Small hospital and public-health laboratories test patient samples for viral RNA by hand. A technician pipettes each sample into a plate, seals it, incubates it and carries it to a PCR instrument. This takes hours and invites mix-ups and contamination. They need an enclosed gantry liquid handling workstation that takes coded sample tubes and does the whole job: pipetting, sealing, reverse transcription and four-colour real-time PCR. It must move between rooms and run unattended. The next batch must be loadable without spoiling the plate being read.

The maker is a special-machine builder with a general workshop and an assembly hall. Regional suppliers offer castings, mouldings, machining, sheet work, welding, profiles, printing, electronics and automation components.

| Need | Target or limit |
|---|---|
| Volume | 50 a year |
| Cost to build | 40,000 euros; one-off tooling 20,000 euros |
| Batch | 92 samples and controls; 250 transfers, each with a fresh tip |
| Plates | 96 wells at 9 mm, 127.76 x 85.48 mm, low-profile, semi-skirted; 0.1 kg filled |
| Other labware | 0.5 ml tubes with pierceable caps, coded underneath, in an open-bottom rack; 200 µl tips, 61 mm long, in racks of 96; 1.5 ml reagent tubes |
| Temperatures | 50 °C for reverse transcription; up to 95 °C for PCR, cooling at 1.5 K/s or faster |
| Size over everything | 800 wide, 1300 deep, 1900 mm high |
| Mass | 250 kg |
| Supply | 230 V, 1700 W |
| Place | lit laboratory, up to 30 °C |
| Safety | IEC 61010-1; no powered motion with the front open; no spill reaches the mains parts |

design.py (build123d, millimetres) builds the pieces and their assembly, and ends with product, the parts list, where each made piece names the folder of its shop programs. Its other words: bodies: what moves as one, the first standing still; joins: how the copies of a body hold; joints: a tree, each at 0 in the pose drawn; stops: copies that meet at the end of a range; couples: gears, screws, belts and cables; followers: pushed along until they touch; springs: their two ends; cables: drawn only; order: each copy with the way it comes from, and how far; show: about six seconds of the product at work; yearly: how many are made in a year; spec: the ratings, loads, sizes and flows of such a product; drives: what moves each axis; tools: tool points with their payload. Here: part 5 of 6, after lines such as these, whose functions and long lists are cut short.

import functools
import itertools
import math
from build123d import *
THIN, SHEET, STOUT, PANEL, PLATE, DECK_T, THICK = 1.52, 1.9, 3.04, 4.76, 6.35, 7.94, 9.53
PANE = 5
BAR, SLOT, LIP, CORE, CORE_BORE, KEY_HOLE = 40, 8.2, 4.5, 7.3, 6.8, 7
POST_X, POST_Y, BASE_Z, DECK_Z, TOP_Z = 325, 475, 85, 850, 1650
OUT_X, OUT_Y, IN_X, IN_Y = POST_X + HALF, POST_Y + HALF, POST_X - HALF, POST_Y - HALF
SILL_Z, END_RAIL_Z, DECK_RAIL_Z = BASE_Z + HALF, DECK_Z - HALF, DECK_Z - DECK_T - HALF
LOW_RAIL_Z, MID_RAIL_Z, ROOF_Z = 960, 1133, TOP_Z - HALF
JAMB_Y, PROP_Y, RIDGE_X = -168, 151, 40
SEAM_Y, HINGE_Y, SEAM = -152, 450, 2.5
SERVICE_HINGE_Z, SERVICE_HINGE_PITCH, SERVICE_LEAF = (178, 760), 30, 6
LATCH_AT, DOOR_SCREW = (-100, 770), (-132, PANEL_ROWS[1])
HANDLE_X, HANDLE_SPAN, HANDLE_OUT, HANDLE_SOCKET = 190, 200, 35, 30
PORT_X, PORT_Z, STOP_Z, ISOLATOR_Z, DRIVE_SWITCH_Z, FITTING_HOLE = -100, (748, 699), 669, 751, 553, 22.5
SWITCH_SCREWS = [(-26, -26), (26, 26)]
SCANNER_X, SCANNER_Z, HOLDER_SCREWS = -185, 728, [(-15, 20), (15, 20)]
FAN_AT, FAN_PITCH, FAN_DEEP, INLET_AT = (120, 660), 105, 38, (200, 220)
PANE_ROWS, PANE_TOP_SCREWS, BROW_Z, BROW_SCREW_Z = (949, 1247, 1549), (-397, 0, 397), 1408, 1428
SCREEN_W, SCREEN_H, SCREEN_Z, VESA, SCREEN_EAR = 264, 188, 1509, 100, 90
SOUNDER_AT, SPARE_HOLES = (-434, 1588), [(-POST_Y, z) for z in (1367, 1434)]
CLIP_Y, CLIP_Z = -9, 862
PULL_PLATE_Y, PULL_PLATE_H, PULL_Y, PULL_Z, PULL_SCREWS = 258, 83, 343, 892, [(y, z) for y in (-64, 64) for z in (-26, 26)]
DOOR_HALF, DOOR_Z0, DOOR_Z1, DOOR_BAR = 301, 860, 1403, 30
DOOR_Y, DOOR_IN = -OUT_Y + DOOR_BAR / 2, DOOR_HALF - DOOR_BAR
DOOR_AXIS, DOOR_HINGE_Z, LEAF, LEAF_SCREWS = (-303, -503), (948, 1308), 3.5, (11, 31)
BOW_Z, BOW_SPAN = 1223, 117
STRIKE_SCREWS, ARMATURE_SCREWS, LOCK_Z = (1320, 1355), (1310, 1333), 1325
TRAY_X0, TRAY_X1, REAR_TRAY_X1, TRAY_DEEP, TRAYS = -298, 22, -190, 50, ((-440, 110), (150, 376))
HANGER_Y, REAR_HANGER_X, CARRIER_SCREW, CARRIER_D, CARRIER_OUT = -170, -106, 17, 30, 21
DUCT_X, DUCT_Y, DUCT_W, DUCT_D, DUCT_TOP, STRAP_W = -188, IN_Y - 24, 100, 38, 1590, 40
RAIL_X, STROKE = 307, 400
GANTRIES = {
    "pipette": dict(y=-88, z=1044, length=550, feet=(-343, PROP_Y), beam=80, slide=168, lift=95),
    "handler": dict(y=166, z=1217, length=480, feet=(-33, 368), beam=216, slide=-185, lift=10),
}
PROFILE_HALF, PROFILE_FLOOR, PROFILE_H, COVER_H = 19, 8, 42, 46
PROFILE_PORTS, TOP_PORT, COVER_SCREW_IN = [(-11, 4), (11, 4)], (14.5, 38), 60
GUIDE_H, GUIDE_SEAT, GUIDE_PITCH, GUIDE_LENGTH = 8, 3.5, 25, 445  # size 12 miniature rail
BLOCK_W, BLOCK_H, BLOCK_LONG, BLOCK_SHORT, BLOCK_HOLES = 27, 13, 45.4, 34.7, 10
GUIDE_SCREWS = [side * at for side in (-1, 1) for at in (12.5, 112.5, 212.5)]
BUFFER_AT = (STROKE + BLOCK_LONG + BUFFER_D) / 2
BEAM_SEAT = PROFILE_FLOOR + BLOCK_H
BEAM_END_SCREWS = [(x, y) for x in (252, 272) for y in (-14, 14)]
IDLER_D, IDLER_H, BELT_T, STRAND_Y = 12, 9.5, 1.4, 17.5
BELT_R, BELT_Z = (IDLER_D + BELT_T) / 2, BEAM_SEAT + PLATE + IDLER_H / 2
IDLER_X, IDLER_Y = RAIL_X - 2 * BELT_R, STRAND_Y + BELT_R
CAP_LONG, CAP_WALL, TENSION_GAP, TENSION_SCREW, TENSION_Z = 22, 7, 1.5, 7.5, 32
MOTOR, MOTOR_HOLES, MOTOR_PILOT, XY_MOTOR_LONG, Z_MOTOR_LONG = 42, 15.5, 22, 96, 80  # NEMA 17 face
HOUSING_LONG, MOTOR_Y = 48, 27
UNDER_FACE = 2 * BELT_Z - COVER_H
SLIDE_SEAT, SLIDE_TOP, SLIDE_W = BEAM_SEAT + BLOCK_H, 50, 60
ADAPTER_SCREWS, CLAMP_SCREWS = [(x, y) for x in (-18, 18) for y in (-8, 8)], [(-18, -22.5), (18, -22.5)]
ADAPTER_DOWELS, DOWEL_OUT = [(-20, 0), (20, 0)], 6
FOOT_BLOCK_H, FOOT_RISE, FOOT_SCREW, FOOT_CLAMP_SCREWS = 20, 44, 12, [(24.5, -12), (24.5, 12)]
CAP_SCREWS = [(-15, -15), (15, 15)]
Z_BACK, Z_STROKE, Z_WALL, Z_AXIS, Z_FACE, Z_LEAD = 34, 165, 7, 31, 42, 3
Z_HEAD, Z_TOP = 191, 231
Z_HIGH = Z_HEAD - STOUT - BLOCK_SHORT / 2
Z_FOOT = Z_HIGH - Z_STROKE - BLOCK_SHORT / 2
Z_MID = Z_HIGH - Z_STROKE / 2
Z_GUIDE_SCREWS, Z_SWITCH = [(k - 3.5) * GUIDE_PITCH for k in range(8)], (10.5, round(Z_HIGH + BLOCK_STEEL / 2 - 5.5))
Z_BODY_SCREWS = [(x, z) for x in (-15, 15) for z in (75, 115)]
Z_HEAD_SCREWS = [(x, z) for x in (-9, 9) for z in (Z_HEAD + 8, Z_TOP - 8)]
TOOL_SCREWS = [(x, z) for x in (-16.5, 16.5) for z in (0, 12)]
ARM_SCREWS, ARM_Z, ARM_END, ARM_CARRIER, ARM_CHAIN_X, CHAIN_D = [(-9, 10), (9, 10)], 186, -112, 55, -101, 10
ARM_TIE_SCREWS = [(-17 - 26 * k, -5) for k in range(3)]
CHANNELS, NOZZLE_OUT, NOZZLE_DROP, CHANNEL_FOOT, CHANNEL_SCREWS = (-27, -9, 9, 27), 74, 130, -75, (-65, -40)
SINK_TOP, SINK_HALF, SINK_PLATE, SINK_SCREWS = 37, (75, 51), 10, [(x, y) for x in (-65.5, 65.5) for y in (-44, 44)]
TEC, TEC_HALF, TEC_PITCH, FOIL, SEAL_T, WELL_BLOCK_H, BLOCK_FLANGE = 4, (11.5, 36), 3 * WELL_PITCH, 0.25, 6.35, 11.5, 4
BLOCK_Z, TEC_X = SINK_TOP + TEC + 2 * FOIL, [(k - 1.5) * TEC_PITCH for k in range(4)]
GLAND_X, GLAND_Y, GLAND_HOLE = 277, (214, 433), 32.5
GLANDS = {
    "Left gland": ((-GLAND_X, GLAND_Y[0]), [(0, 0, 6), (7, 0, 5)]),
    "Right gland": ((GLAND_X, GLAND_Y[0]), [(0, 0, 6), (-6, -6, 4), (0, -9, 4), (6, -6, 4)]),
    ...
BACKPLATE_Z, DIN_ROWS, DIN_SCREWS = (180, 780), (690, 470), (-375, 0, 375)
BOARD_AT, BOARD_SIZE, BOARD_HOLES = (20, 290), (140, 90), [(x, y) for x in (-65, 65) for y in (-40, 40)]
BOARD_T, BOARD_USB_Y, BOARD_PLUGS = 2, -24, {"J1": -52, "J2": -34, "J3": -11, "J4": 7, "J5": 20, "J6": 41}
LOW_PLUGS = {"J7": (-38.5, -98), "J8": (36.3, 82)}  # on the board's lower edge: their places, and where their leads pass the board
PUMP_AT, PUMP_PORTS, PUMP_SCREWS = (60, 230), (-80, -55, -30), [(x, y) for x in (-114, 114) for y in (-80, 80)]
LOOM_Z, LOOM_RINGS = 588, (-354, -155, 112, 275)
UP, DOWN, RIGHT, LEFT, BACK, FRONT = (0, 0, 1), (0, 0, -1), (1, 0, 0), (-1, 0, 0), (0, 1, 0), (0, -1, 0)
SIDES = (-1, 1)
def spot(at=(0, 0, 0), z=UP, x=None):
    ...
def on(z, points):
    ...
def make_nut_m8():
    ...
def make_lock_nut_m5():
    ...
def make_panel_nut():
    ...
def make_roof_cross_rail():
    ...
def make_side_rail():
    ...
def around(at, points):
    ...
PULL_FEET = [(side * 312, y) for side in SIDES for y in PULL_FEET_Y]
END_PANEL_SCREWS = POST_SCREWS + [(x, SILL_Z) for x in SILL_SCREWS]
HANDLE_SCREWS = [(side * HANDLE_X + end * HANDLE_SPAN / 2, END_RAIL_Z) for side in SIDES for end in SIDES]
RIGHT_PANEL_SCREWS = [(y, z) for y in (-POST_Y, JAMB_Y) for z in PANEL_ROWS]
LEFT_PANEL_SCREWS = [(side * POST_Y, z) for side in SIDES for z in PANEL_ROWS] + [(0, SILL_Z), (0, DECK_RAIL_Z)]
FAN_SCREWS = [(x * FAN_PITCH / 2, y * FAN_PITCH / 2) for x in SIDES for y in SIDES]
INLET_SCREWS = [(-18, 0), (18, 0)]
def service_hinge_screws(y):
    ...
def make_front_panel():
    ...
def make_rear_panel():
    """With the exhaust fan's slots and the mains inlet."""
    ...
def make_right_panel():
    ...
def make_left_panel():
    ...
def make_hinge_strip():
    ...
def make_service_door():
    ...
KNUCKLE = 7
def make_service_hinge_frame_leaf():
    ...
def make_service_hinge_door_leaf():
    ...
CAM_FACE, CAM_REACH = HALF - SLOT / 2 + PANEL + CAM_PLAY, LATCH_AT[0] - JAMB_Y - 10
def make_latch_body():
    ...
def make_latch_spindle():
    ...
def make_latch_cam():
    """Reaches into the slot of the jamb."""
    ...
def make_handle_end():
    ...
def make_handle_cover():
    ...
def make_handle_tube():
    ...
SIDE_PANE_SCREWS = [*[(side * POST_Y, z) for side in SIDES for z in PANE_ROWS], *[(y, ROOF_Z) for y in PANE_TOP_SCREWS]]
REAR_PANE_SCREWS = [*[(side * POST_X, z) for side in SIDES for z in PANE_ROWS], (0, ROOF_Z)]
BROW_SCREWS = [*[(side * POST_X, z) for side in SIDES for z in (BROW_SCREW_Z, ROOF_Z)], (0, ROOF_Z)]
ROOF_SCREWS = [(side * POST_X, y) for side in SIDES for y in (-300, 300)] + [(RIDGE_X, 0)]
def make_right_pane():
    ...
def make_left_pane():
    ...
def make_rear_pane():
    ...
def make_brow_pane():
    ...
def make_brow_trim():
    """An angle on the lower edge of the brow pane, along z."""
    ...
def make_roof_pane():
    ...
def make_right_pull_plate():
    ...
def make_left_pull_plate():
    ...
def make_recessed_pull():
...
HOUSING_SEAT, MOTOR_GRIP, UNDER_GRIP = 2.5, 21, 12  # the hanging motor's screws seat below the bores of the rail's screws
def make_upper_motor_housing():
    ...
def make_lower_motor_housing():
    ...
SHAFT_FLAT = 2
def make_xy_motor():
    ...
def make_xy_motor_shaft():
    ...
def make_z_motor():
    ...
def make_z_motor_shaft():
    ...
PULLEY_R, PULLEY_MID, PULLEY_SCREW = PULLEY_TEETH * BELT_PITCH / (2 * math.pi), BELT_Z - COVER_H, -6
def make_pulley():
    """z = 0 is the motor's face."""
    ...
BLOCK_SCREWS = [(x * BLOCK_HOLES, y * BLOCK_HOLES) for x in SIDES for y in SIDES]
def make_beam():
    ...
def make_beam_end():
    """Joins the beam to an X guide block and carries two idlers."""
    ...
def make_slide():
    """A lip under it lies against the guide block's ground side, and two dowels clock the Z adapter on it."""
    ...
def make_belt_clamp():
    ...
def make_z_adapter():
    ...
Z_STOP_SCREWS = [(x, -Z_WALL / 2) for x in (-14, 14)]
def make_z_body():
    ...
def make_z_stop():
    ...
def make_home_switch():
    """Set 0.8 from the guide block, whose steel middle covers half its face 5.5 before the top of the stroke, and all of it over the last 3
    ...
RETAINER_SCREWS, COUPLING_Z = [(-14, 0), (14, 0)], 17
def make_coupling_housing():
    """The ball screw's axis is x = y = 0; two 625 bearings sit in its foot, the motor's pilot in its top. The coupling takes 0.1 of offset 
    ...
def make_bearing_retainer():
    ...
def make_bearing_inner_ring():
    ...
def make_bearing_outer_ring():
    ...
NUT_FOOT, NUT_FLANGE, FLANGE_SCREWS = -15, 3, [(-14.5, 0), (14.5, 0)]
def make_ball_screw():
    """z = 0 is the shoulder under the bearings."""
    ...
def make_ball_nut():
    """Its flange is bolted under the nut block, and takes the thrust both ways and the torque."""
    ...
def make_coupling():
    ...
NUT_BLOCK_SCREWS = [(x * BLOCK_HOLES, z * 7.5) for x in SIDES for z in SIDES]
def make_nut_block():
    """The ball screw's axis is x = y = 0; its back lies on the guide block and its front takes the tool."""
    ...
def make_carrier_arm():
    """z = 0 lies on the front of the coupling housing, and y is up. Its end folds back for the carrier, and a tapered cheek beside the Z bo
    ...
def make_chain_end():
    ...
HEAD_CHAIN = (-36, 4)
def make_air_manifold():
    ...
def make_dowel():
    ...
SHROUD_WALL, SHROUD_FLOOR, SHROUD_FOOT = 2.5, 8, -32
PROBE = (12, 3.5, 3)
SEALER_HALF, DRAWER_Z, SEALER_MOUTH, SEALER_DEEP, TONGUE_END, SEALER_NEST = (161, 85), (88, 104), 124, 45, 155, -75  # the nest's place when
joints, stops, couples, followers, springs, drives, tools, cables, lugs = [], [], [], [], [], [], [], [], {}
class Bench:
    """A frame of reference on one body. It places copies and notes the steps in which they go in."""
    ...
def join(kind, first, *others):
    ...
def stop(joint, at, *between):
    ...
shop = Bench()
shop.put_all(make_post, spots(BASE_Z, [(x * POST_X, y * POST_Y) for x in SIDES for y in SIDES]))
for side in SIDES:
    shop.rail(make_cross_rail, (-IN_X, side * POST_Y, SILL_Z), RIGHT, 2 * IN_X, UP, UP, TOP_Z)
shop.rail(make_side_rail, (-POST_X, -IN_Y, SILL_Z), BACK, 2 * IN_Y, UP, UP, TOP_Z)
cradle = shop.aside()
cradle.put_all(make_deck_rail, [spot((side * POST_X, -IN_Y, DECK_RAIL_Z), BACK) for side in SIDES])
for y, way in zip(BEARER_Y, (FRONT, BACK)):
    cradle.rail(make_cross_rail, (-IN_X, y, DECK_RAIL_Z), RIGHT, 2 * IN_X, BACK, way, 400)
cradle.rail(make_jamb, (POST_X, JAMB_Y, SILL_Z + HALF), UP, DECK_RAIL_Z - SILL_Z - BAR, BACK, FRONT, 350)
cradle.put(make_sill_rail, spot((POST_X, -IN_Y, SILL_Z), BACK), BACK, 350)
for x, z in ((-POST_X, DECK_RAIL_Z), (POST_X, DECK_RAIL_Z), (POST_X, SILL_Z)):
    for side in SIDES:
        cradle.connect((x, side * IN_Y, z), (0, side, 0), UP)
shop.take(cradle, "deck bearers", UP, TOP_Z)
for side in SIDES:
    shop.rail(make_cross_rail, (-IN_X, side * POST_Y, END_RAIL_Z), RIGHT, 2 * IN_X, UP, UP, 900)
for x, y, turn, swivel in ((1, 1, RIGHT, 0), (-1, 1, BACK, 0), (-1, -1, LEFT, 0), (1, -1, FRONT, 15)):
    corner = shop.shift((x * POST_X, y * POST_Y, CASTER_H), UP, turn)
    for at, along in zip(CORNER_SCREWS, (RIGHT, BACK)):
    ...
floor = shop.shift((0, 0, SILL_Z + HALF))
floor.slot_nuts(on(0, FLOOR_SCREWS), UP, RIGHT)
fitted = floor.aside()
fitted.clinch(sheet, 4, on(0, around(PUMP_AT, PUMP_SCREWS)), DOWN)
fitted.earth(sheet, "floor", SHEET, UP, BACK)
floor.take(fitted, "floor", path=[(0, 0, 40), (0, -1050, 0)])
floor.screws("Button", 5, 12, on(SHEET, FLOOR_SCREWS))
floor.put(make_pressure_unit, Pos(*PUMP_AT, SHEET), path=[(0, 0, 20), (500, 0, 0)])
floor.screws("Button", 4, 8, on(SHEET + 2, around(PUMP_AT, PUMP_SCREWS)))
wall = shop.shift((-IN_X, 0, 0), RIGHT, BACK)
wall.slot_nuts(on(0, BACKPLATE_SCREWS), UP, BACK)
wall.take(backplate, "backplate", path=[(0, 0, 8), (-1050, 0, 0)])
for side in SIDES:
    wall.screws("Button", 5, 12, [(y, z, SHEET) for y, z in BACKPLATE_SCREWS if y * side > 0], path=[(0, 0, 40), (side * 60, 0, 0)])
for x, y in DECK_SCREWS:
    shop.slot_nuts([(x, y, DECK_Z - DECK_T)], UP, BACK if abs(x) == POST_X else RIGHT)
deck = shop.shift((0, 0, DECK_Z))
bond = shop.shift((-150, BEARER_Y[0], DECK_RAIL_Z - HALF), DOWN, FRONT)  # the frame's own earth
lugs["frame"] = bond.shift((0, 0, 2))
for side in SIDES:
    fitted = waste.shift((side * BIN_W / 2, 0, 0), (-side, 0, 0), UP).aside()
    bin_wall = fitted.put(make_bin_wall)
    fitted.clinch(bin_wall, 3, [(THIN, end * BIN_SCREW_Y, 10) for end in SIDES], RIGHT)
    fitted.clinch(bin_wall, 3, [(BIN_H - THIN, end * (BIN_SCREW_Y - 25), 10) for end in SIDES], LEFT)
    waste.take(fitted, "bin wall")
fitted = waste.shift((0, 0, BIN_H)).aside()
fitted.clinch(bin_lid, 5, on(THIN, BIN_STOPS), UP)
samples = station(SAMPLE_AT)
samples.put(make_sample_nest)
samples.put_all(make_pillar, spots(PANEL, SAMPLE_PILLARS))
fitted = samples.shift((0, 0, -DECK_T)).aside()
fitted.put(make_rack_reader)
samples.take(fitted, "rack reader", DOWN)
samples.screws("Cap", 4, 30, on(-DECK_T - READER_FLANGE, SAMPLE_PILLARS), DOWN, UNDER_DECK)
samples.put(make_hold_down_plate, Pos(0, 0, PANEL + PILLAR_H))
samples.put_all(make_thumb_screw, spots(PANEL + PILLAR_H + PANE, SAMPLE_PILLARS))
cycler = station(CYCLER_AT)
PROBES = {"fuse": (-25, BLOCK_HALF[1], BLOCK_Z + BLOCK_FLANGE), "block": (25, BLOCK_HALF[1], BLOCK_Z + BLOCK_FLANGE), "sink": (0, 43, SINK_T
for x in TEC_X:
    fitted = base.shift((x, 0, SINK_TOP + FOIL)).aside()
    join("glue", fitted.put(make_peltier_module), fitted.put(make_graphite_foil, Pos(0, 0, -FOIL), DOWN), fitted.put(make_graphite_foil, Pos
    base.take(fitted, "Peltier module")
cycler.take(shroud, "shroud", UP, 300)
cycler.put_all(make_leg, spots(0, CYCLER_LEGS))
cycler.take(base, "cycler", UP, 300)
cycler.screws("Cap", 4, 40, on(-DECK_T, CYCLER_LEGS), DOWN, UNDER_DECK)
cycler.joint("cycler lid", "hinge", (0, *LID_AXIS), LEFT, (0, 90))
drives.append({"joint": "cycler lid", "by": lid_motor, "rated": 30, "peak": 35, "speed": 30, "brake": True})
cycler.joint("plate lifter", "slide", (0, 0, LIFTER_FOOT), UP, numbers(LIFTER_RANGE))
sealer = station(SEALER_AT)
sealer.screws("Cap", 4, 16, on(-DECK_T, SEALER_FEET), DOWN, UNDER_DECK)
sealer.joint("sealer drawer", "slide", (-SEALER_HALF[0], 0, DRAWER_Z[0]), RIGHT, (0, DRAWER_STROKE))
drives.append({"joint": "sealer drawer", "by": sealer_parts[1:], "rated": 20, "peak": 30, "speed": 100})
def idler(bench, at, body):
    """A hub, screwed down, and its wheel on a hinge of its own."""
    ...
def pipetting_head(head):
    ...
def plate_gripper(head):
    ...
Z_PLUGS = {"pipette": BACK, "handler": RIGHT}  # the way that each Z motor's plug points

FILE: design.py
def z_unit(name, unit, lift, tool):
    """Body, guide, ball screw, motor and tool; unit is a bench on the slide."""
    carriage, spindle, height = f"{name} carriage", f"{name} screw", Z_HIGH - lift
    unit.put(make_z_body)
    guide = unit.shift((0, -Z_WALL, 0), FRONT)
    guide.put(make_z_guide_rail, Pos(0, Z_MID, 0))
    guide.screws("Cap", 3, 10, [(0, Z_MID + z, GUIDE_SEAT) for z in Z_GUIDE_SCREWS])
    runner = guide.put(make_z_guide_block, Pos(0, height, 0), FRONT, Z_STROKE + 2 * BLOCK_SHORT, carriage)

    top = unit.shift((0, -Z_AXIS, Z_HEAD)).aside()
    turning = top.shift(body=spindle)
    top.put(make_coupling_housing)
    for z in (5, 0):
        top.step([turning.copy(make_bearing_inner_ring, Pos(0, 0, z)), top.copy(make_bearing_outer_ring, Pos(0, 0, z))], DOWN, 20)
    retainer = top.put(make_bearing_retainer, Pos(0, 0, -STOUT), DOWN, 20)
    top.screws("Countersunk", 3, 8, on(-STOUT, RETAINER_SCREWS), DOWN)
    runs = top.aside(carriage).shift((0, 0, height - Z_HEAD))
    runs.put(make_nut_block)
    screw, ball_nut = runs.step([turning.copy(make_ball_screw), runs.copy(make_ball_nut)], DOWN, 220)
    runs.screws("Cap", 3, 10, on(NUT_FOOT - NUT_FLANGE, FLANGE_SCREWS), DOWN)
    top.take(runs, "ball screw", DOWN, 40)
    turning.put(make_lock_nut_m5, Pos(0, 0, 10), UP, 40)
    coupling = turning.put(make_coupling, Pos(0, 0, COUPLING_Z), UP, 40)
    face = spot((0, 0, Z_TOP - Z_HEAD), UP, Z_PLUGS[name])
    motor = top.step([top.copy(make_z_motor, face), turning.copy(make_z_motor_shaft, face)], UP, 30)
    join("clamp", coupling, screw, motor[1])
    top.screws("Cap", 3, 25, on(Z_TOP - Z_HEAD - MOTOR_GRIP, MOTOR_SCREWS), DOWN, [(0, 0, -220)])
    unit.take(top, "screw drive", FRONT, 70)
    unit.screws("Cap", 4, 16, [(x, 0, z) for x, z in Z_HEAD_SCREWS], BACK)
    unit.shift(body=carriage).screws("Cap", 3, 20, [(x, 5 - Z_FACE, height + z) for x, z in NUT_BLOCK_SCREWS], FRONT)
    foot = unit.put(make_z_stop, Pos(0, 0, Z_FOOT - STOUT), DOWN, 20)
    unit.screws("Button", 3, 8, on(Z_FOOT - STOUT, Z_STOP_SCREWS), DOWN)
    unit.put(make_home_switch, spot((Z_SWITCH[0], 0, Z_SWITCH[1]), BACK), BACK, 20)

    face = unit.shift((0, -Z_FACE, height), FRONT, body=carriage)
    head = face.aside()
    tool(head)
    head.put(make_chain_end, spot((*HEAD_CHAIN, 0), BACK), DOWN, 30)
    head.screws("Countersunk", 3, 12, on(PLATE, [HEAD_CHAIN]))
    face.take(head, "tool", UP, 130)
    face.screws("Countersunk", 3, 12, on(PLATE, TOOL_SCREWS))

    arm = unit.shift((0, -Z_AXIS - MOTOR / 2, ARM_Z), FRONT)
    fitted = arm.aside()
    fitted.put(make_carrier_arm)
    fitted.put(make_carrier_end, spot((ARM_END, 0, -ARM_CARRIER), BACK, UP), RIGHT, 30)
    fitted.screws("Button", 4, 8, [(ARM_END - SHEET, 0, side * CARRIER_SCREW - ARM_CARRIER) for side in SIDES], LEFT)
    fitted.put(make_chain_end, spot((ARM_CHAIN_X, 0, 0), BACK), BACK, 30)
    fitted.screws("Button", 3, 8, [(ARM_CHAIN_X, 0, SHEET)])
    fitted.screws("Button", 3, 4, on(SHEET, ARM_TIE_SCREWS))
    arm.take(fitted, "carrier arm", UP, 100)
    arm.screws("Button", 3, 8, on(SHEET, ARM_SCREWS))

    unit.joint(f"{name} Z", "slide", (0, -Z_AXIS, height), UP, (lift - Z_STROKE, lift), moves=carriage)
    unit.joint(spindle, "hinge", (0, -Z_AXIS, Z_HEAD), UP)
    stop(f"{name} Z", lift, runner, retainer)
    stop(f"{name} Z", lift - Z_STROKE, runner, foot)
    couples.append({"follows": spindle, "drive": f"{name} Z", "ratio": -360 / Z_LEAD, "between": [screw, ball_nut], "unit": True})
    drives.append({"joint": f"{name} Z", "by": motor, "rated": 60, "peak": 120, "speed": 190, "brake": True})
    return face


# The two gantries share the middle of the deck. The handler comes right forward only with the pipettor at the front;
# the pipettor goes right over to the bin only there, clear of the handler's rail, and with its head raised.
# The controller keeps them apart
SHARED_ZONE = {"handler X": {"after": {"pipette X": -300}}, "pipette Y": {"after": {"pipette X": -300, "pipette Z": 93}}}


def gantry(name, x_profile_piece, cover_piece, over, tool, y, z, length, feet, beam, slide, lift):
    """Builds one gantry on the bench, and clamps it on its four adjusters."""
    for side in SIDES:
        for at in feet:
            foot = shop.shift((side * RAIL_X, at, z - FOOT_RISE), UP, (side, 0, 0))
            if side < 0 and not over:
                foot.put(make_upright_cap, Pos(0, 0, -FOOT_BLOCK_H))
                foot.screws("Cap", 4, 16, on(-12, CAP_SCREWS))
            else:
                bolts = [(POST_X - RAIL_X, end * FOOT_SCREW) for end in SIDES]
                foot.slot_nuts(on(-FOOT_BLOCK_H, bolts), UP, BACK)
                foot.put(make_adjuster_block, Pos(0, 0, -FOOT_BLOCK_H))
                foot.screws("Cap", 5, 20, on(-10, bolts))
            stud = foot.aside()
            stud.step([stud.copy(part, Pos(0, 0, FOOT_RISE - THICK)) for part in (make_adjuster_stud, make_adjuster_socket)])
            stud.put(make_nut_m8, way=DOWN, travel=30)
            foot.take(stud, "adjuster", UP, 30)
            foot.put(make_adjuster_plate, Pos(0, 0, FOOT_RISE - THICK))

    frame = shop.shift((0, y, z)).aside()
    cross = frame.shift((0, beam - y, 0), body=f"{name} beam")
    rider = cross.shift((slide, 0, 0), body=f"{name} slide")
    cross.put(make_beam)
    y_block = cross.step([cross.copy(make_guide_rail, spot((0, 0, BEAM_SEAT), UP, FRONT)), rider.copy(make_guide_block, spot((0, 0, BEAM_SEAT), UP, FRONT))])[1]
    cross.screws("Cap", 3, 10, [(x, 0, BEAM_SEAT + GUIDE_SEAT) for x in GUIDE_SCREWS])
    y_buffers = cross.put_all(make_buffer, [Pos(side * BUFFER_AT, 0, BEAM_SEAT) for side in SIDES])
    saddle = rider.aside()
    join("press", saddle.put(make_slide), *saddle.put_all(make_dowel, [spot(at, DOWN) for at in on(SLIDE_TOP + DOWEL_OUT, ADAPTER_DOWELS)], UP, 20))
    saddle.put(make_belt_clamp, way=DOWN)
    saddle.screws("Cap", 3, 10, on(SLIDE_TOP - 3.5, CLAMP_SCREWS))
    rider.take(saddle, "slide")
    rider.screws("Cap", 3, 12, on(SLIDE_TOP - 7, BLOCK_SCREWS))
    rider.put(make_z_adapter, Pos(0, -Z_BACK, SLIDE_TOP))
    rider.screws("Cap", 4, 16, on(SLIDE_TOP + PLATE, ADAPTER_SCREWS))
    frame.joint(f"{name} X", "slide", (0, beam - y, BEAM_SEAT), BACK, (y - beam - STROKE / 2, y - beam + STROKE / 2), moves=cross.body, **SHARED_ZONE.get(f"{name} X", {}))
    cross.joint(f"{name} Y", "slide", (slide, 0, SLIDE_SEAT), RIGHT, (-slide - STROKE / 2, STROKE / 2 - slide), moves=rider.body, **SHARED_ZONE.get(f"{name} Y", {}))
    for end, buffer in zip(SIDES, y_buffers):
        stop(f"{name} Y", end * STROKE / 2 - slide, y_block, buffer)

    for side, hand, axis, other in ((-1, "left", "X", "Y"), (1, "right", "Y", "X")):
        outboard = (side, 0, 0)
        end = cross.shift(x=outboard)
        end.put(make_beam_end, Pos(0, 0, BEAM_SEAT))
        end.screws("Countersunk", 4, 12, on(BEAM_SEAT + PLATE, BEAM_END_SCREWS))
        rail = frame.shift((side * RAIL_X, 0, 0), UP, outboard)
        x_block = rail.step([rail.copy(make_guide_rail, Pos(0, 0, PROFILE_FLOOR)), end.copy(make_guide_block, Pos(RAIL_X, 0, PROFILE_FLOOR))], DOWN, 30)[1]
        end.screws("Cap", 3, 6, on(BEAM_SEAT + 3, around((RAIL_X, 0), BLOCK_SCREWS)))
        for across, place in ((-1, "front"), (1, "rear")):
            body = f"{name} {hand} {place} beam idler"
            idler(cross, (side * IDLER_X, across * IDLER_Y, BEAM_SEAT + PLATE), body)
            couples.append({"follows": body, "drive": f"{name} Y", "ratio": -math.degrees(1 / BELT_R), "cable": True})
        rail.put(x_profile_piece, path=[(0, 0, -2), (60, 0, 0)])
        rail.screws("Cap", 3, 10, [(0, at, PROFILE_FLOOR + GUIDE_SEAT) for at in GUIDE_SCREWS])
        x_buffers = rail.put_all(make_buffer, [Pos(0, side * way * BUFFER_AT, PROFILE_FLOOR) for way in SIDES])
        if side > 0:
            for way, buffer in zip(SIDES, x_buffers):
                stop(f"{name} X", y - beam + way * STROKE / 2, x_block, buffer)
        ports = [*PROFILE_PORTS, (side * TOP_PORT[0], TOP_PORT[1])]

        front = frame.shift((side * RAIL_X, -length / 2, 0))
        cap, tensioner = front.aside(), front.aside()
        cap.put(make_right_end_cap if side > 0 else make_left_end_cap)
        tensioner.put(make_idler_fork)
        idler(tensioner, (0, 0, BEAM_SEAT + PLATE), f"{name} {hand} end idler")
        cap.take(tensioner, "tensioner", BACK, 30)
        cap.screws("Cap", 3, 10, [(way * TENSION_SCREW, 3.5 - CAP_LONG, TENSION_Z) for way in SIDES], FRONT)
        cap.screws("Set", 3, 8, [(0, CAP_WALL + TENSION_GAP - 8 - CAP_LONG, TENSION_Z)], FRONT)
        front.take(cap, "end cap", FRONT, 30)
        front.screws("Cap", 3, 25, [(x, 3.5 - CAP_LONG, up) for x, up in ports], FRONT)

        rear = frame.shift((side * RAIL_X, length / 2, 0))
        rear.put(make_upper_motor_housing if over else make_lower_motor_housing, way=BACK)
        rear.screws("Cap", 3, 8, [(x, HOUSING_SEAT, up) for x, up in ports], BACK)
        flange, rotor = rear.shift((0, MOTOR_Y, COVER_H if over else UNDER_FACE), UP if over else DOWN, (-side, 0, 0)), f"{name} {hand} rotor"
        motor = flange.aside()
        pair = motor.step([motor.copy(make_xy_motor), motor.copy(make_xy_motor_shaft, body=rotor)])
        motor.put(make_pulley, way=DOWN, travel=30, body=rotor)
        motor.shift(body=rotor).screws("Set", 3, 5, [(SHAFT_FLAT + 5, 0, PULLEY_SCREW)], RIGHT)
        flange.take(motor, "motor", UP, 50)
        grip = MOTOR_GRIP if over else UNDER_GRIP
        flange.screws("Cap", 3, grip + 4, on(-grip, MOTOR_SCREWS), DOWN)
        rear.joint(rotor, "hinge", (0, MOTOR_Y, BELT_Z), UP)
        for follower, radius in ((rotor, PULLEY_R), (f"{name} {hand} end idler", BELT_R)):
            couples.append({"follows": follower, "drive": f"{name} {axis}", "ratio": math.degrees(1 / radius), "cable": True})  # the left side runs Y + X and the right Y - X
        drives.append({"joint": f"{name} {axis}", "by": pair, "with": f"{name} {other}", "rated": 110, "peak": 160, "speed": 500})
        rail.put(cover_piece)
        rail.screws("Countersunk", 3, 8, [(COVER_SCREW_X, way * (length / 2 - COVER_SCREW_IN), COVER_H) for way in SIDES])

    back = rider.shift((0, -Z_BACK, 0))
    unit = back.aside()
    head = z_unit(name, unit, lift, tool)
    back.take(unit, "Z unit", FRONT, 150)
    back.screws("Cap", 4, 12, [(x, PLATE, up) for x, up in Z_BODY_SCREWS], BACK)
    shop.take(frame, f"{name} gantry", UP, TOP_Z - z + 250)
    for side in SIDES:
        for at in feet:
            foot = shop.shift((side * RAIL_X, at, z))
            for way in (RIGHT, LEFT):
                foot.put(make_foot_clamp, spot(x=way), way, 15)
            foot.screws("Countersunk", 3, 16, [(way * x, along, FOOT_CLAMP_H) for way in SIDES for x, along in FOOT_CLAMP_SCREWS])
    return frame, cross, rider, unit, head


pipette = gantry("pipette", make_pipette_x_profile, make_pipette_x_cover, False, pipetting_head, **GANTRIES["pipette"])
# The manifold's stems are held by the collets of push-in fittings.
join("press", pipette[-1].put(make_air_manifold, Pos(0, 0, PLATE), BACK, 12), *[f"Channel valve-{k + 1}" for k in range(len(CHANNELS))])
for side in SIDES:
    shop.rail(make_side_rail, (side * POST_X, -IN_Y, MID_RAIL_Z), BACK, 2 * IN_Y, UP, UP, 600)
handler = gantry("handler", make_handler_x_profile, make_handler_x_cover, True, plate_gripper, **GANTRIES["handler"])

# Roof frame and cable duct
for side in SIDES:
    shop.rail(make_side_rail, (side * POST_X, -IN_Y, ROOF_Z), BACK, 2 * IN_Y, UP, UP, 60)
roof = shop.aside()
roof.put_all(make_roof_cross_rail, [spot((-IN_X, side * POST_Y, ROOF_Z), RIGHT) for side in SIDES])
roof.rail(make_side_rail, (RIDGE_X, -IN_Y, ROOF_Z), BACK, 2 * IN_Y, RIGHT, RIGHT, 320)
for x in SIDES:
    for y in SIDES:
        roof.connect((x * IN_X, y * POST_Y, ROOF_Z), (x, 0, 0), UP)
shop.take(roof, "roof frame")
strap = shop.shift((DUCT_X, IN_Y, 0), FRONT)
strap.slot_nuts([(0, z, 0) for z in (END_RAIL_Z, ROOF_Z)], UP, RIGHT)
fitted = strap.aside()
fitted.clinch(fitted.put(make_duct_strap), 4, [(0, z, 0) for z in DUCT_SCREWS], DOWN)
strap.take(fitted, "duct strap", path=[(0, 50, 0), (0, 0, 5), (0, 900, 0)])
strap.screws("Button", 5, 12, [(0, END_RAIL_Z, STOUT)], path=[(0, 0, 20), (0, -60, 0), (0, 0, -100)])
strap.screws("Button", 5, 12, [(0, ROOF_Z, STOUT)])
shop.put(make_cable_duct, Pos(DUCT_X, IN_Y - STOUT, DECK_Z), path=[(0, 0, 5), (72, 0, 0), (0, 100, 0)])
strap.screws("Button", 4, 8, [(0, z, STOUT + 2) for z in DUCT_SCREWS])

# The four faces, as seen from outside
front_face, rear_face = shop.shift((0, -OUT_Y, 0), FRONT, RIGHT), shop.shift((0, OUT_Y, 0), BACK, LEFT)
right_face, left_face = shop.shift((OUT_X, 0, 0), RIGHT, BACK), shop.shift((-OUT_X, 0, 0), LEFT, FRONT)


def face_nuts(face, points):
    for x, z in points:
        face.slot_nuts([(x, z, 0)], UP, BACK if abs(x) in (POST_X, POST_Y, -JAMB_Y) else RIGHT)


def glaze(face, what, points):
    face_nuts(face, points)
    name = face.put(what)
    face.screws("Button", 5, 16, on(PANE, points))
    return name


def fitting(face, what, at, thickness):
    """Goes through a 22.5 hole, with a lock nut behind."""
    name = face.put(what, Pos(*at, thickness))
    face.put(make_panel_nut, Pos(*at, -5), DOWN, 35)
    return name


# Guard lock and front door
lock = shop.shift((LOCK_X, -IN_Y, LOCK_Z))
lock_bolts = [(POST_X - LOCK_X, 0, z) for z in (-18, 18)]
lock.slot_nuts(lock_bolts, BACK, UP)
lock.put(make_lock_bracket, spot(z=BACK), BACK)
lock.screws("Button", 5, 16, [(x, PLATE, z) for x, _, z in lock_bolts], BACK)
guard_lock = lock.put(make_guard_lock, Pos(0, PANEL, 0), FRONT, 150)
lock.screws("Button", 5, 16, [(PLATE, 36 + PANEL, z) for z in (-18, 18)], RIGHT)
for z in DOOR_HINGE_Z:
    shop.slot_nuts([(-IN_X, -POST_Y, z - down) for down in LEAF_SCREWS], RIGHT, UP)
    shop.step([shop.copy(part, Pos(*DOOR_AXIS, z)) for part in (make_hinge_pin_leaf, make_hinge_washer)], FRONT)
    shop.screws("Countersunk", 5, 12, [(LEAF - IN_X, -POST_Y, z - down) for down in LEAF_SCREWS], RIGHT)

door = shop.shift((0, DOOR_Y, 0)).aside("door")
STILE_X, DOOR_LOW, DOOR_HIGH = DOOR_HALF - DOOR_BAR / 2, DOOR_Z0 + DOOR_BAR / 2, DOOR_Z1 - DOOR_BAR / 2
door.put(make_door_rail, spot((-DOOR_IN, 0, DOOR_LOW), RIGHT, UP))
door.put(make_rail_gasket, spot((GASKET_LIP - DOOR_IN, 0, DOOR_LOW), RIGHT, UP))
for side, stile in zip(SIDES, (make_hinge_stile, make_pull_stile)):
    door.put(make_door_corner, spot((side * STILE_X, 0, DOOR_LOW), DOWN, (side, 0, 0)), (side, 0, 0))
    door.screws("Cap", 5, 16, [(side * (DOOR_IN + 4), 0, DOOR_LOW)], (side, 0, 0))
    door.put(stile, spot((side * STILE_X, 0, STILE_Z), UP, (-side, 0, 0)))
    door.screws("Cap", 5, 16, [(side * STILE_X, 0, STILE_Z - 4)], DOWN)
    door.put(make_stile_gasket, spot((side * STILE_X, 0, STILE_Z), UP, (-side, 0, 0)), UP, 520)
door.put(make_door_pane, spot((0, PANE / 2, STILE_Z + STILE_LONG / 2), FRONT), UP, 540)
door.put(make_rail_gasket, spot((GASKET_LIP - DOOR_IN, 0, DOOR_HIGH), RIGHT, DOWN))
door.put(make_door_rail, spot((-DOOR_IN, 0, DOOR_HIGH), RIGHT, DOWN))
for side in SIDES:
    door.put(make_door_corner, spot((side * STILE_X, 0, DOOR_HIGH), UP, (side, 0, 0)))
    door.screws("Cap", 5, 16, [(side * (DOOR_IN + 4), 0, DOOR_HIGH)], (side, 0, 0))
    door.screws("Cap", 5, 16, [(side * STILE_X, 0, STILE_Z + STILE_LONG + 4)])
door.put_all(make_hinge_socket_leaf, [Pos(DOOR_AXIS[0], DOOR_AXIS[1] - DOOR_Y, z) for z in DOOR_HINGE_Z], LEFT)
door.screws("Countersunk", 5, 12, [(-DOOR_HALF - LEAF, 0, z + up) for z in DOOR_HINGE_Z for up in LEAF_SCREWS], LEFT)
door.put(make_bow_handle, spot((STILE_X, -DOOR_BAR / 2, BOW_Z), FRONT), FRONT)
door.screws("Button", 5, 40, [(STILE_X, DOOR_BAR / 2, BOW_Z + side * BOW_SPAN / 2) for side in SIDES], BACK)
strike = door.shift((0, DOOR_BAR / 2 + PANEL, 0)).aside()
strike.put(make_strike_plate, spot(z=FRONT))
armature = strike.put(make_lock_armature, Pos(ARMATURE_X, 0, LOCK_Z), BACK)
strike.screws("Cap", 4, 10, [(ARMATURE_X, -PANEL, z) for z in ARMATURE_SCREWS], FRONT)
door.take(strike, "strike", BACK)
door.screws("Button", 5, 16, [(STILE_X, DOOR_BAR / 2 + PANEL, z) for z in STRIKE_SCREWS], BACK)
shop.take(door, "door", path=[(0, 0, 22), (60, -150, 0)], turn={"at": [*DOOR_AXIS, 0], "axis": list(DOWN), "angle": 90})
shop.joint("door", "hinge", (*DOOR_AXIS, DOOR_HINGE_Z[0]), DOWN, (0, 195), holds_by="hand", lifts_off=True)
stop("door", 0, armature, guard_lock)

# Brow, screen, trays and carrier hangers
ears = [(side * SCREEN_EAR, -IN_Y, ROOF_Z) for side in SIDES]
shop.slot_nuts(ears, BACK, RIGHT)
shop.put(make_screen_bracket, spot((0, STOUT - IN_Y, SCREEN_Z), FRONT), path=[(0, 0, -36), (0, -100, 0)])
shop.screws("Button", 5, 12, [(x, y + STOUT, z) for x, y, z in ears], BACK, [(0, 25, 0), (0, 0, 50)])
brow = glaze(front_face, make_brow_pane, BROW_SCREWS)
join("glue", brow, front_face.put(make_brow_trim, spot((OUT_X + PANE, BROW_Z, 0), LEFT, UP)))
screen = front_face.step([front_face.copy(part, Pos(0, SCREEN_Z, PANE)) for part in (make_screen_surround, make_panel_pc, make_screen)])
join("glue", *screen)
for side in SIDES:
    for end in SIDES:
        corner = front_face.shift((side * SCREEN_CLIP_AT[0], SCREEN_Z + end * SCREEN_CLIP_AT[1], 0), UP, (end, 0, 0))
        corner.put(make_screen_clip, path=[(0, 0, HOOK), (0, HOOK + 0.3, 0), (0, 0, -70), (side * end * 300, 0, 0)])
        corner.screws("Set", 4, 20, [(0, SCREEN_CLIP_SCREW, -20)], DOWN, [(0, 0, -70), (side * end * 300, 0, 0)])
shop.screws("Button", 4, 10, [(x, STOUT - IN_Y, SCREEN_Z + z) for x, z in VESA_SCREWS], BACK)
ceiling = shop.shift((0, 0, TOP_Z - BAR))
ceiling.slot_nuts([(RIDGE_X, HANGER_Y + along, 0) for along in HANGER_SCREWS], DOWN, BACK)
for what, (y0, y1), rails in zip((make_front_tray, make_rear_tray), TRAYS, ((-POST_X, RIDGE_X), (-POST_X,))):
    bolts = [(x, y) for x in rails for y in (y0 + TRAY_SCREW_IN, y1 - TRAY_SCREW_IN)]
    ceiling.slot_nuts(on(0, bolts), DOWN, BACK)
    ceiling.put(what, Pos(0, y0, -TRAY_DEEP), path=[(0, 0, -10), (-450, 0, 0)])
    ceiling.screws("Button", 5, 12, on(-SHEET, bolts), DOWN, [(0, 0, -70), (-450, 0, 0)])
hanger = ceiling.shift((RIDGE_X, HANGER_Y, -SHEET), DOWN, RIGHT)
fitted = hanger.aside()

fitted.put(make_carrier_hanger)
fitted.put(make_carrier_end, Pos(8, 0, HANGER_DROP), BACK)
fitted.screws("Button", 4, 8, [(8 + side * CARRIER_SCREW, -SHEET, HANGER_DROP) for side in SIDES], FRONT)
hanger.take(fitted, "hanger", path=[(0, 0, 5), (380, 0, 0)])
hanger.screws("Button", 5, 12, [(0, -along, SHEET) for along in HANGER_SCREWS], path=[(0, 0, 25), (380, 0, 0)])
carrier_tops = {"pipette": hanger.point(8, CARRIER_OUT, HANGER_DROP)}
hanger = shop.shift((REAR_HANGER_X, IN_Y, ROOF_Z), FRONT, RIGHT)
hanger.slot_nuts([(x, 0, 0) for x in HANGER_SCREWS], UP, RIGHT)
fitted = hanger.aside()
fitted.put(make_rear_hanger)
fitted.put(make_carrier_end, spot((0, *REAR_HANGER_END), BACK, DOWN), LEFT)
fitted.screws("Button", 4, 8, [(SHEET, REAR_HANGER_END[0], REAR_HANGER_END[1] + side * CARRIER_SCREW) for side in SIDES], RIGHT)
hanger.take(fitted, "hanger", path=[(0, 0, 5), (0, 80, 0)])
hanger.screws("Button", 5, 12, [(x, 0, SHEET) for x in HANGER_SCREWS])
carrier_tops["handler"] = hanger.point(-CARRIER_OUT, *REAR_HANGER_END)

# Pulls and glazing
for side, face, plate in ((1, right_face, make_right_pull_plate), (-1, left_face, make_left_pull_plate)):
    fitted = face.aside()
    sheet = Bench(steps=fitted.steps).put(plate, spot((side * OUT_X, 0, DECK_Z), UP, (side, 0, 0)))
    fitted.clinch(sheet, 4, on(PANE - SHEET, around((side * PULL_Y, PULL_Z), PULL_SCREWS)), DOWN)
    face.take(fitted, "pull plate")
    shop.screws("Button", 4, 8, [(x, y, DECK_Z + SHEET) for x, y in PULL_FEET if x * side > 0], path=[(0, 0, 110), (side * 100, 0, 0)])
    face.put(make_recessed_pull, Pos(side * PULL_Y, PULL_Z, PANE))
    face.screws("Button", 4, 6, on(PANE + 1.5, around((side * PULL_Y, PULL_Z), PULL_SCREWS)))
face_nuts(right_face, SIDE_PANE_SCREWS)
pane = right_face.aside()
pane.put(make_right_pane)
fitting(pane, make_sounder, SOUNDER_AT, PANE)
right_face.take(pane, "right pane")
right_face.screws("Button", 5, 16, on(PANE, [*SIDE_PANE_SCREWS, (CLIP_Y, CLIP_Z)]))
glaze(left_face, make_left_pane, SIDE_PANE_SCREWS)
left_face.screws("Button", 5, 16, [(-CLIP_Y, CLIP_Z, PANE)])
glaze(rear_face, make_rear_pane, REAR_PANE_SCREWS)
top_face = shop.shift((0, 0, TOP_Z))
top_face.slot_nuts(on(0, ROOF_SCREWS), UP, BACK)
top_face.put(make_roof_pane)
top_face.screws("Button", 5, 16, on(PANE, ROOF_SCREWS))

# Cabinet sides and service door
for name, face, what, points, toward in (("left", left_face, make_left_panel, LEFT_PANEL_SCREWS, LEFT), ("right", right_face, make_right_panel, RIGHT_PANEL_SCREWS, FRONT)):
    face_nuts(face, points)
    panel = face.aside()
    panel.earth(panel.put(what), name, PANEL, DOWN, toward)
    face.take(panel, f"{name} panel")
    face.screws("Countersunk", 5, 16, on(PANEL, points))
face_nuts(right_face, service_hinge_screws(POST_Y))
hatch = right_face.aside("service door")
service_door = hatch.put(make_service_door)
hatch.clinch(service_door, 5, on(0, service_hinge_screws(2 * HINGE_Y - POST_Y)), DOWN)
hatch.earth(service_door, "service door", PANEL, DOWN, LEFT)
hatch.screws("Button", 3, 4, on(PANEL, [DOOR_SCREW]))
latch = hatch.shift((*LATCH_AT, PANEL), body="latch")
latch_unit = hatch.step([latch.copy(make_latch_body, body="service door"), latch.copy(make_latch_spindle)])
hatch.put(make_panel_nut, Pos(*LATCH_AT, -5), DOWN, 35)
latch.put(make_latch_cam, Pos(0, 0, -CAM_FACE - STOUT), DOWN, 20)
latch.screws("Button", 5, 8, [(0, 0, -CAM_FACE - STOUT)], DOWN)
for z in SERVICE_HINGE_Z:
    hatch.step([hatch.copy(make_service_hinge_door_leaf, Pos(HINGE_Y, z, PANEL)), hatch.copy(make_service_hinge_frame_leaf, Pos(HINGE_Y, z, PANEL), "frame")])
hatch.screws("Countersunk", 5, 16, on(PANEL + SERVICE_LEAF, service_hinge_screws(2 * HINGE_Y - POST_Y)))
right_face.take(hatch, "service door", path=[(14, 0, 0), (0, 0, 60)])
right_face.put(make_hinge_strip, way=RIGHT)
right_face.screws("Countersunk", 5, 20, on(PANEL + SERVICE_LEAF, service_hinge_screws(POST_Y)))
right_face.joint("service door", "hinge", (HINGE_Y, SERVICE_HINGE_Z[0], PANEL + KNUCKLE), BACK, (0, 180), holds_by="hand", after={"latch": 90})
hatch.joint("latch", "hinge", (*LATCH_AT, PANEL), UP, (0, 90), holds_by=latch_unit)
stop("service door", 0, service_door, "Sill rail-1")

# Rear and front panels, fitted out on the bench
rear_screws = [*END_PANEL_SCREWS, (0, END_RAIL_Z)]
face_nuts(rear_face, rear_screws)
panel = rear_face.aside()
panel.earth(panel.put(make_rear_panel), "rear", PANEL, DOWN, BACK)
panel.put(make_cabinet_fan, Pos(*FAN_AT, -FAN_DEEP), DOWN)
panel.screws("Countersunk", 4, 16, on(PANEL, around(FAN_AT, FAN_SCREWS)))
panel.put(make_mains_inlet, Pos(*INLET_AT, PANEL), UP, 80)
panel.screws("Countersunk", 3, 8, on(PANEL + 3, around(INLET_AT, INLET_SCREWS)))
rear_face.take(panel, "rear panel", UP, 100)
rear_face.screws("Countersunk", 5, 16, on(PANEL, rear_screws))

face_nuts(front_face, END_PANEL_SCREWS + HANDLE_SCREWS)
panel = front_face.aside()
panel.earth(panel.put(make_front_panel), "front", PANEL, DOWN, FRONT)
for name, z, case, knob in (("isolator", ISOLATOR_Z, make_isolator, make_isolator_knob), ("drive switch", DRIVE_SWITCH_Z, make_drive_switch, make_drive_switch_knob)):
    pair = panel.step([panel.copy(case, Pos(0, z, PANEL)), panel.copy(knob, spot((0, z, PANEL), UP, RIGHT if name == "isolator" else BACK), name)], UP, 80)
    panel.screws("Cap", 4, 8, on(PANEL + 4, around((0, z), SWITCH_SCREWS)))
    panel.joint(name, "hinge", (0, z, PANEL), DOWN, (0, 90), holds_by=pair)
ports = [fitting(panel, make_usb_port, (PORT_X, z), PANEL) for z in PORT_Z]
panel.put(make_stop_collar, Pos(0, STOP_Z, PANEL))
fitting(panel, make_stop_button, (0, STOP_Z), PANEL)
join("press", ports[0], panel.put(make_port_cap, Pos(PORT_X, PORT_Z[0], PANEL + 3)))  # pushed on by hand.
cradle = panel.shift((SCANNER_X, SCANNER_Z, PANEL), BACK, RIGHT)
scanner_holder = cradle.put(make_scanner_holder, way=FRONT)
cradle.screws("Button", 4, 8, [(x, -4, z) for x, z in HOLDER_SCREWS], FRONT)
front_face.take(panel, "front panel", UP, 100)
front_face.screws("Countersunk", 5, 16, on(PANEL, END_PANEL_SCREWS))
for side in SIDES:
    handle = front_face.shift((side * HANDLE_X, END_RAIL_Z, PANEL))
    ends = [spot((end * HANDLE_SPAN / 2, 0, 0), UP, (-end, 0, 0)) for end in SIDES]
    mouldings = handle.step([handle.copy(make_handle_tube), *[handle.copy(make_handle_end, at) for at in ends]])[1:]
    handle.screws("Cap", 5, 25, [(end * HANDLE_SPAN / 2, 0, 10) for end in SIDES])
    for moulding, cover in zip(mouldings, handle.put_all(make_handle_cover, ends)):
        join("press", moulding, cover)

# Scanner, its lead, and the cap that hangs from the port in use
skin = front_face.shift((0, 0, PANEL))
scanner = skin.shift((SCANNER_X, SCANNER_Z, 0), BACK, RIGHT)
join("rests", scanner_holder, scanner.step([scanner.copy(part) for part in (make_scanner_bumper, make_scanner_crown, make_scanner_grip, make_scanner_sole, make_scanner_trigger, make_scanner_boot)], FRONT, 150)[0])
join("press", ports[1], skin.put(make_usb_plug, Pos(PORT_X, PORT_Z[1], 0)))  # held by the socket's springs.
CAP_HANGS = (PORT_X, 612, 18)
skin.put(make_port_cap, spot(CAP_HANGS, DOWN))


# ---------------------------------------------------------------- belts, cables and tubes
# Mains, 230 V 7.5 A: inlet with 10 A fuse > two-pole isolator > terminals > 4 breakers of 6 A > drive supply, main supply, Peltier supply, and over both contactors the sealer (1.8 A).
# Earth: inlet > terminals > the three supplies, the sealer's lead, the frame, and a stud each on backplate, floor, deck, the four panels and the service door.
# Main rail, 24 V 20 A from the main supply, in 4 mm2 to fused terminals: control board 6.4 A, panel PC 1.3 A, pressure unit 0.8 A, hub, safety relay,
#   and 0.2 A for the logic and encoders of each of the six motion controllers, which so keep their positions while the door is open.
# Drive rail, 24 V 20 A from the drive supply, in 4 mm2 over two contactors in series to six fuses of 6.3 A, then in 1.5 mm2:
#   two gantry controllers 3.6 A each, two Z drives 1.8 A and 0.3 A of brake each, gripper 2 A, lid driver 2 A, ejector drive 1 A. Without it the brakes of Z and lid are on.
# Stop: the guard lock, and the drive switch in series with the stop button, each give the safety relay two channels. Any of the three drops both contactors, and with them all ten drives, the sealer's too.
#   The relay reads their mirror contacts before it starts again.
# Peltier rail, 48 V 12.5 A: Peltier controller > thermal fuse on the well block > two strings of two modules, 6 A each. It reads a probe on the block and one on the sink.
# XY motors and encoders: their gantry's controller, a 6 mm lead each through a deck gland.
#   At power-up the pipettor homes to the front, then the handler to the rear: each axis creeps to its buffer, and takes its zero from the encoder's next index.
# Z motors with brakes and encoders, and home switches: their Z drive, a 6 mm and a 3 mm lead up the duct and through the gantry's carrier.
# Through the pipettor's carrier and Z chain to the head plug, beside the air tube from the pressure unit: valves and level sensor from control board J6,
#   the four pressure sensors from J7, the ejector motor from its drive.
# Gripper: handler controller, through its carrier and chain. Lid motor, brake and encoder: lid driver. Tip light barrier: pipette controller.
# Lid platen and optics: J2. RT heater: J3. Sink fan and cabinet fan: J4. Sounder: J5. The guard lock's magnet and its door signal: J8, so the screen locks and frees the door.
# Data: panel PC > hub > controllers, drives, control board, rack reader, pressure unit, optics and sealer; the scanner plugs into a front port of the PC.
# Black and grey leads are sheathed and hold all the cores of their part. The ties that hold them to rings, trays, duct and deck are left out.

LEAD, POWER, DATA, EARTH, AIR, YELLOW = "#7f8a8c plastic", "black rubber", "#3f7f78 plastic", "#6aa628 plastic", "#b9c6d2 plastic", "#c99a1c plastic"
MAINS, DIRECT = ("#6b4226 plastic", "#2f62b5 plastic"), ("#b3261e plastic", POWER)  # live and neutral; plus and minus
BEND = 3.6  # diameters


def passes(bench, at, way):
    return [[bench.body, bench.point(*at), bench.way(Vector(way).normalized())]]


def run(bench, radius, *corners):
    """Straight runs from corner to corner, with round bends."""
    corners = [Vector(corner) for corner in corners]
    ways = [(b - a).normalized() for a, b in zip(corners, corners[1:])]
    stations = [(corners[0], ways[0])]
    for corner, a, b in zip(corners[1:], ways, ways[1:]):
        half = math.radians(a.get_angle(b)) / 2
        back, middle = radius * math.tan(half), corner + (b - a).normalized() * radius * (1 / math.cos(half) - 1)
        stations += [(corner - a * back, a), (middle, a + b), (corner + b * back, b)]
    stations.append((corners[-1], ways[-1]))
    return [passes(bench, *here)[0] for here, before in zip(stations, [None, *stations]) if not before or (here[0] - before[0]).length > 0.5]


def cable(d, finish, through):
    cables.append({"d": d, "finish": finish, "through": through})


def lead(d, finish, *corners, bench=shop):
    cable(d, finish, run(bench, BEND * d, *corners))


def h_belt(name, frame, cross, rider, length):
    """One GT2 belt from the clamp round both rails and back to the clamp; the middle of each wrap lies on its wheel.
    It is 6 wide and toothed, and goes in before the covers."""
    def wrap(wheel, bench, x, y, start, end):
        turn, angles = (1, range(start, end + 1, 15)) if end > start else (-1, range(start, end - 1, -15))
        return [passes(bench.shift(body=f"{name} {wheel}") if 2 * a == start + end else bench, (x + BELT_R * math.cos(math.radians(a)), y + BELT_R * math.sin(math.radians(a)), BELT_Z),
                       (-turn * math.sin(math.radians(a)), turn * math.cos(math.radians(a)), 0))[0] for a in angles]

    front, rear = -length / 2, length / 2 + MOTOR_Y
    cable(BELT_T, POWER, run(rider, 0, (6, -STRAND_Y, BELT_Z), (26, -STRAND_Y, BELT_Z))
          + wrap("right front beam idler", cross, IDLER_X, -IDLER_Y, 90, 0) + wrap("right end idler", frame, RAIL_X, front, 180, 360)
          + wrap("right rotor", frame, RAIL_X, rear, 0, 180) + wrap("right rear beam idler", cross, IDLER_X, IDLER_Y, 0, -90)
          + wrap("left rear beam idler", cross, -IDLER_X, IDLER_Y, 270, 180) + wrap("left rotor", frame, -RAIL_X, rear, 0, 180)
          + wrap("left end idler", frame, -RAIL_X, front, 180, 360) + wrap("left front beam idler", cross, -IDLER_X, -IDLER_Y, 180, 90)
          + run(rider, 0, (-26, -STRAND_Y, BELT_Z), (-6, -STRAND_Y, BELT_Z)))


# In the cabinet, wires run in lanes between the two rows of modules.
LANES = itertools.cycle([(out - IN_X, z) for z in range(LOOM_Z - 20, LOOM_Z + 21, 8) for out in (13, 21, 29, 37)])


def terminal(name, along, x):
    """On the side of a module that faces the lanes, or on one of the control board's connectors."""
    if name == "Control board":
        y, edge = (LOW_PLUGS[along][0], -1) if along in LOW_PLUGS else (BOARD_PLUGS[along], 1)
        return (SHEET + 12.1 + BOARD_T - IN_X, BOARD_AT[0] + y, BOARD_AT[1] + edge * (BOARD_SIZE[1] / 2 - 2))
    row, y, _, height = MODULES[name][3:7]
    return (x, y + along, DIN_ROWS[row] + (height / 2 if row else -height / 2))


def feed(name, along):
    """From a terminal into the next free lane."""
    x, z = next(LANES)
    corners = [terminal(name, along, x)]
    if along in LOW_PLUGS:
        x, y, edge = corners[0]
        corners += [(x, y, edge - 20), (x, BOARD_AT[0] + LOW_PLUGS[along][1], edge - 20)]
    return corners + [(*corners[-1][:2], z)]


def link(d, finish, first, second):
    start, (x, _, z) = feed(*first)
    end = terminal(*second, x)
    lead(d, finish, start, (*start[:2], z), (*end[:2], z), end)


def cores(d, colours, first, second):
    """Two single cores side by side."""
    x, z = next(LANES)
    for side, finish in zip(SIDES, colours):
        start, end = (terminal(*at, x + side * d / 2) for at in (first, second))
        lead(d, finish, start, (*start[:2], z), (*end[:2], z), end)


def branch(name, along, x, y):
    """From a terminal to the place in its lane's height under x, y."""
    corners = feed(name, along)
    lane_x, lane_y, z = corners[-1]
    return corners + [(lane_x, y, z)] * (min(abs(lane_x - x), abs(lane_y - y)) > 55) + [(x, y, z)]


SWITCH_BACK, STOP_BACK, PORT_BACK = 62 - OUT_Y - PANEL, STOP_DEEP - OUT_Y - PANEL, 26 - OUT_Y - PANEL
inlet = (-INLET_AT[0], OUT_Y + PANEL - 54, INLET_AT[1])
lead(8, POWER, inlet, (inlet[0], -200, inlet[2]), (-10, -340, inlet[2]), (-10, -340, ISOLATOR_Z + 10), (-10, SWITCH_BACK, ISOLATOR_Z + 10))
lead(8, POWER, *branch("Mains terminals", -12, 10, -380), (10, -380, ISOLATOR_Z - 10), (10, SWITCH_BACK, ISOLATOR_Z - 10))
lead(3, EARTH, *branch("Mains terminals", -2, inlet[0] + 45, 400), (inlet[0] + 45, 400, inlet[2] + 60), (inlet[0], 400, inlet[2] + 10), (*inlet[:2], inlet[2] + 10))
for k, name in enumerate(("floor", "deck", "frame", "left")):
    near = lugs[name].point(42, 0, 2.5)
    x = near[0] if name != "left" else -160
    lead(3, EARTH, *branch("Mains terminals", 1 + 3 * k, x, near[1]), *[(x, *near[1:])] * (name == "left"), near, lugs[name].point(17, 0, 2.5))
for along, name in ((13, "front"), (16, "right"), (19, "rear")):
    near, off = lugs[name].point(42, 0, 2.5), lugs[name].point(42, 0, 47.5)
    lead(3, EARTH, *branch("Mains terminals", along, *off[:2]), off, near, lugs[name].point(17, 0, 2.5))
start, end = terminal("Mains terminals", 22, SHEET + 6 - IN_X), lugs["backplate"].point(17, 0, 2.5)
lead(3, EARTH, start, (end[0], start[1], end[2]), end)
door_lug = lugs["service door"]  # its wire hangs in a loop, which lets the door swing
cable(3, EARTH, run(shop, BEND * 3, *branch("Mains terminals", -5, 240, 340), (240, 340, 650)) + passes(door_lug, (57, 0, 30), (-0.5, 0, -1)) + passes(door_lug, (17, 0, 2.5), LEFT))
for along, supply in ((4, "Drive supply"), (7, "Main supply"), (10, "Peltier supply")):
    link(3, EARTH, ("Mains terminals", along), (supply, -15))
for first, second in (
        (("Mains terminals", -18), ("Breaker", 18)), (("Breaker", -27), ("Drive supply", -30)), (("Breaker", -18), ("Main supply", -30)), (("Breaker", -9), ("Peltier supply", -30)),
        (("Breaker", 9), ("Contactor", 18)), (("Contactor", 12), ("Contactor", SECOND_CONTACTOR + 18)), (("Contactor", SECOND_CONTACTOR + 12), ("Mains terminals", -22))):
    cores(3, MAINS, first, second)
for first, second in (
        (("Main supply", 35), ("Supply terminals", 50)), (("Peltier supply", 35), ("Peltier controller", 28)), (("Drive supply", 35), ("Contactor", -18)),
        (("Contactor", -10), ("Contactor", SECOND_CONTACTOR - 18)), (("Contactor", SECOND_CONTACTOR - 10), ("Drive terminals", 28))):
    cores(4.4, DIRECT, first, second)
for k, (name, along) in enumerate((("Pipette Z drive", -15), ("Handler Z drive", -13), ("Lid driver", -13), ("Ejector drive", -8), ("Pipette controller", -62), ("Handler controller", -62))):
    cores(3, DIRECT, ("Drive terminals", 8 * k - 28), (name, along))
    link(4, POWER, ("Supply terminals", 6 * k - 50), (name, along + 5))
link(7, POWER, ("Supply terminals", 45), ("Control board", "J1"))
for first, second in ((("Supply terminals", -12), ("Network switch", -24)), (("Supply terminals", 38), ("Safety relay", -8)),
                      (("Safety relay", 4), ("Contactor", 0)), (("Safety relay", 8), ("Contactor", SECOND_CONTACTOR))):
    link(4, POWER, first, second)
for first, second in (
        (("Network switch", 0), ("Pipette controller", -45)), (("Network switch", 6), ("Handler controller", -45)), (("Network switch", 12), ("Peltier controller", 20)),
        (("Pipette controller", 20), ("Pipette Z drive", -3)), (("Pipette Z drive", 2), ("Ejector drive", 3)), (("Handler controller", -20), ("Handler Z drive", 0)),
        (("Peltier controller", -28), ("Lid driver", 0))):
    link(4, DATA, first, second)
lead(5, POWER, *branch("Safety relay", -4, -70, -410), (0, -410, DRIVE_SWITCH_Z), (0, SWITCH_BACK, DRIVE_SWITCH_Z))
lead(4, POWER, (5, SWITCH_BACK, DRIVE_SWITCH_Z - 12), (5, -398, DRIVE_SWITCH_Z - 12), (5, -398, STOP_Z), (5, STOP_BACK, STOP_Z))  # both channels, on to the stop button
usb = wall.point(BOARD_AT[0] - BOARD_SIZE[0] / 2 + 2, BOARD_AT[1] + BOARD_USB_Y, SHEET + 12.1 + BOARD_T)
lead(4, DATA, *branch("Network switch", -12, usb[0], usb[1] - 24), (usb[0], usb[1] - 24, usb[2]), usb)

pump_ports = [floor.point(PUMP_AT[0] + x, PUMP_AT[1] + 80, SHEET + 88) for x in PUMP_PORTS]
lead(4, POWER, *branch("Supply terminals", 20, *pump_ports[2][:2]), pump_ports[2])
lead(4, DATA, *branch("Network switch", 24, *pump_ports[1][:2]), pump_ports[1])
lead(3, POWER, *branch("Control board", "J4", -FAN_AT[0] - 85, OUT_Y - 12), (-FAN_AT[0] - 85, OUT_Y - 12, FAN_AT[1]), (-FAN_AT[0] - 60, OUT_Y - 12, FAN_AT[1]))
sink_fan = cycler.point(-46, 0, SHROUD_FOOT - FAN_DEEP / 2)
lead(3, POWER, *branch("Control board", "J4", sink_fan[0] - 25, sink_fan[1]), (sink_fan[0] - 25, *sink_fan[1:]), sink_fan)
reader = samples.point(-42, 0, -70)
lead(4, DATA, *branch("Network switch", -18, reader[0] - 30, reader[1]), (reader[0] - 30, *reader[1:]), reader)


# Through the deck
def gland_leads(name):
    """The place on the deck, and the diameter, of each lead in a gland."""
    (x, y), leads = GLANDS[name]
    return [(x + across, y + along, d) for across, along, d in leads]


for side, hand in zip(SIDES, ("Left", "Right")):
    x, y, d = gland_leads(f"{hand} gland")[0]
    lead(d, LEAD, *branch("Pipette controller", 40 + 10 * side, x, y), (x, y, GANTRIES["pipette"]["z"] + UNDER_FACE - XY_MOTOR_LONG + 5))
    (x, y, d), top = gland_leads(f"{hand} rear gland")[0], GANTRIES["handler"]["z"] + COVER_H + XY_MOTOR_LONG - 13
    lead(d, LEAD, *branch("Handler controller", 40 + 10 * side, x, y), (x, y, DECK_Z + 30), (side * 297, y + 8, 960), (side * 297, y + 8, 1170), (side * GLAND_X, y, 1215), (side * GLAND_X, y, 1270),
         (side * 246, y, 1305), (side * 246, y, top), (side * (RAIL_X - 38), y, top))
for (x, y, d), (finish, source, across) in zip(gland_leads("Right rear gland")[1:], ((POWER, ("Mains terminals", -8), -3), (DATA, ("Network switch", -6), 6))):
    socket = sealer.point(SEALER_HALF[0] - 3, across, 124)
    lead(d, finish, *branch(*source, x, y), (x, y, DECK_Z + 20), (288, y - 23, 910), (288, *socket[1:]), socket)
TEC_ENDS = [(x + side * 4.5, TEC_HALF[1], SINK_TOP + FOIL + TEC / 2) for x in TEC_X for side in SIDES]  # plus and minus of each module
fuse, block_probe, sink_probe = ((x, y + PROBE[1], z + PROBE[2] / 2) for x, y, z in PROBES.values())
fuse_in, fuse_out = ((fuse[0] + side * 4, *fuse[1:]) for side in (1, -1))
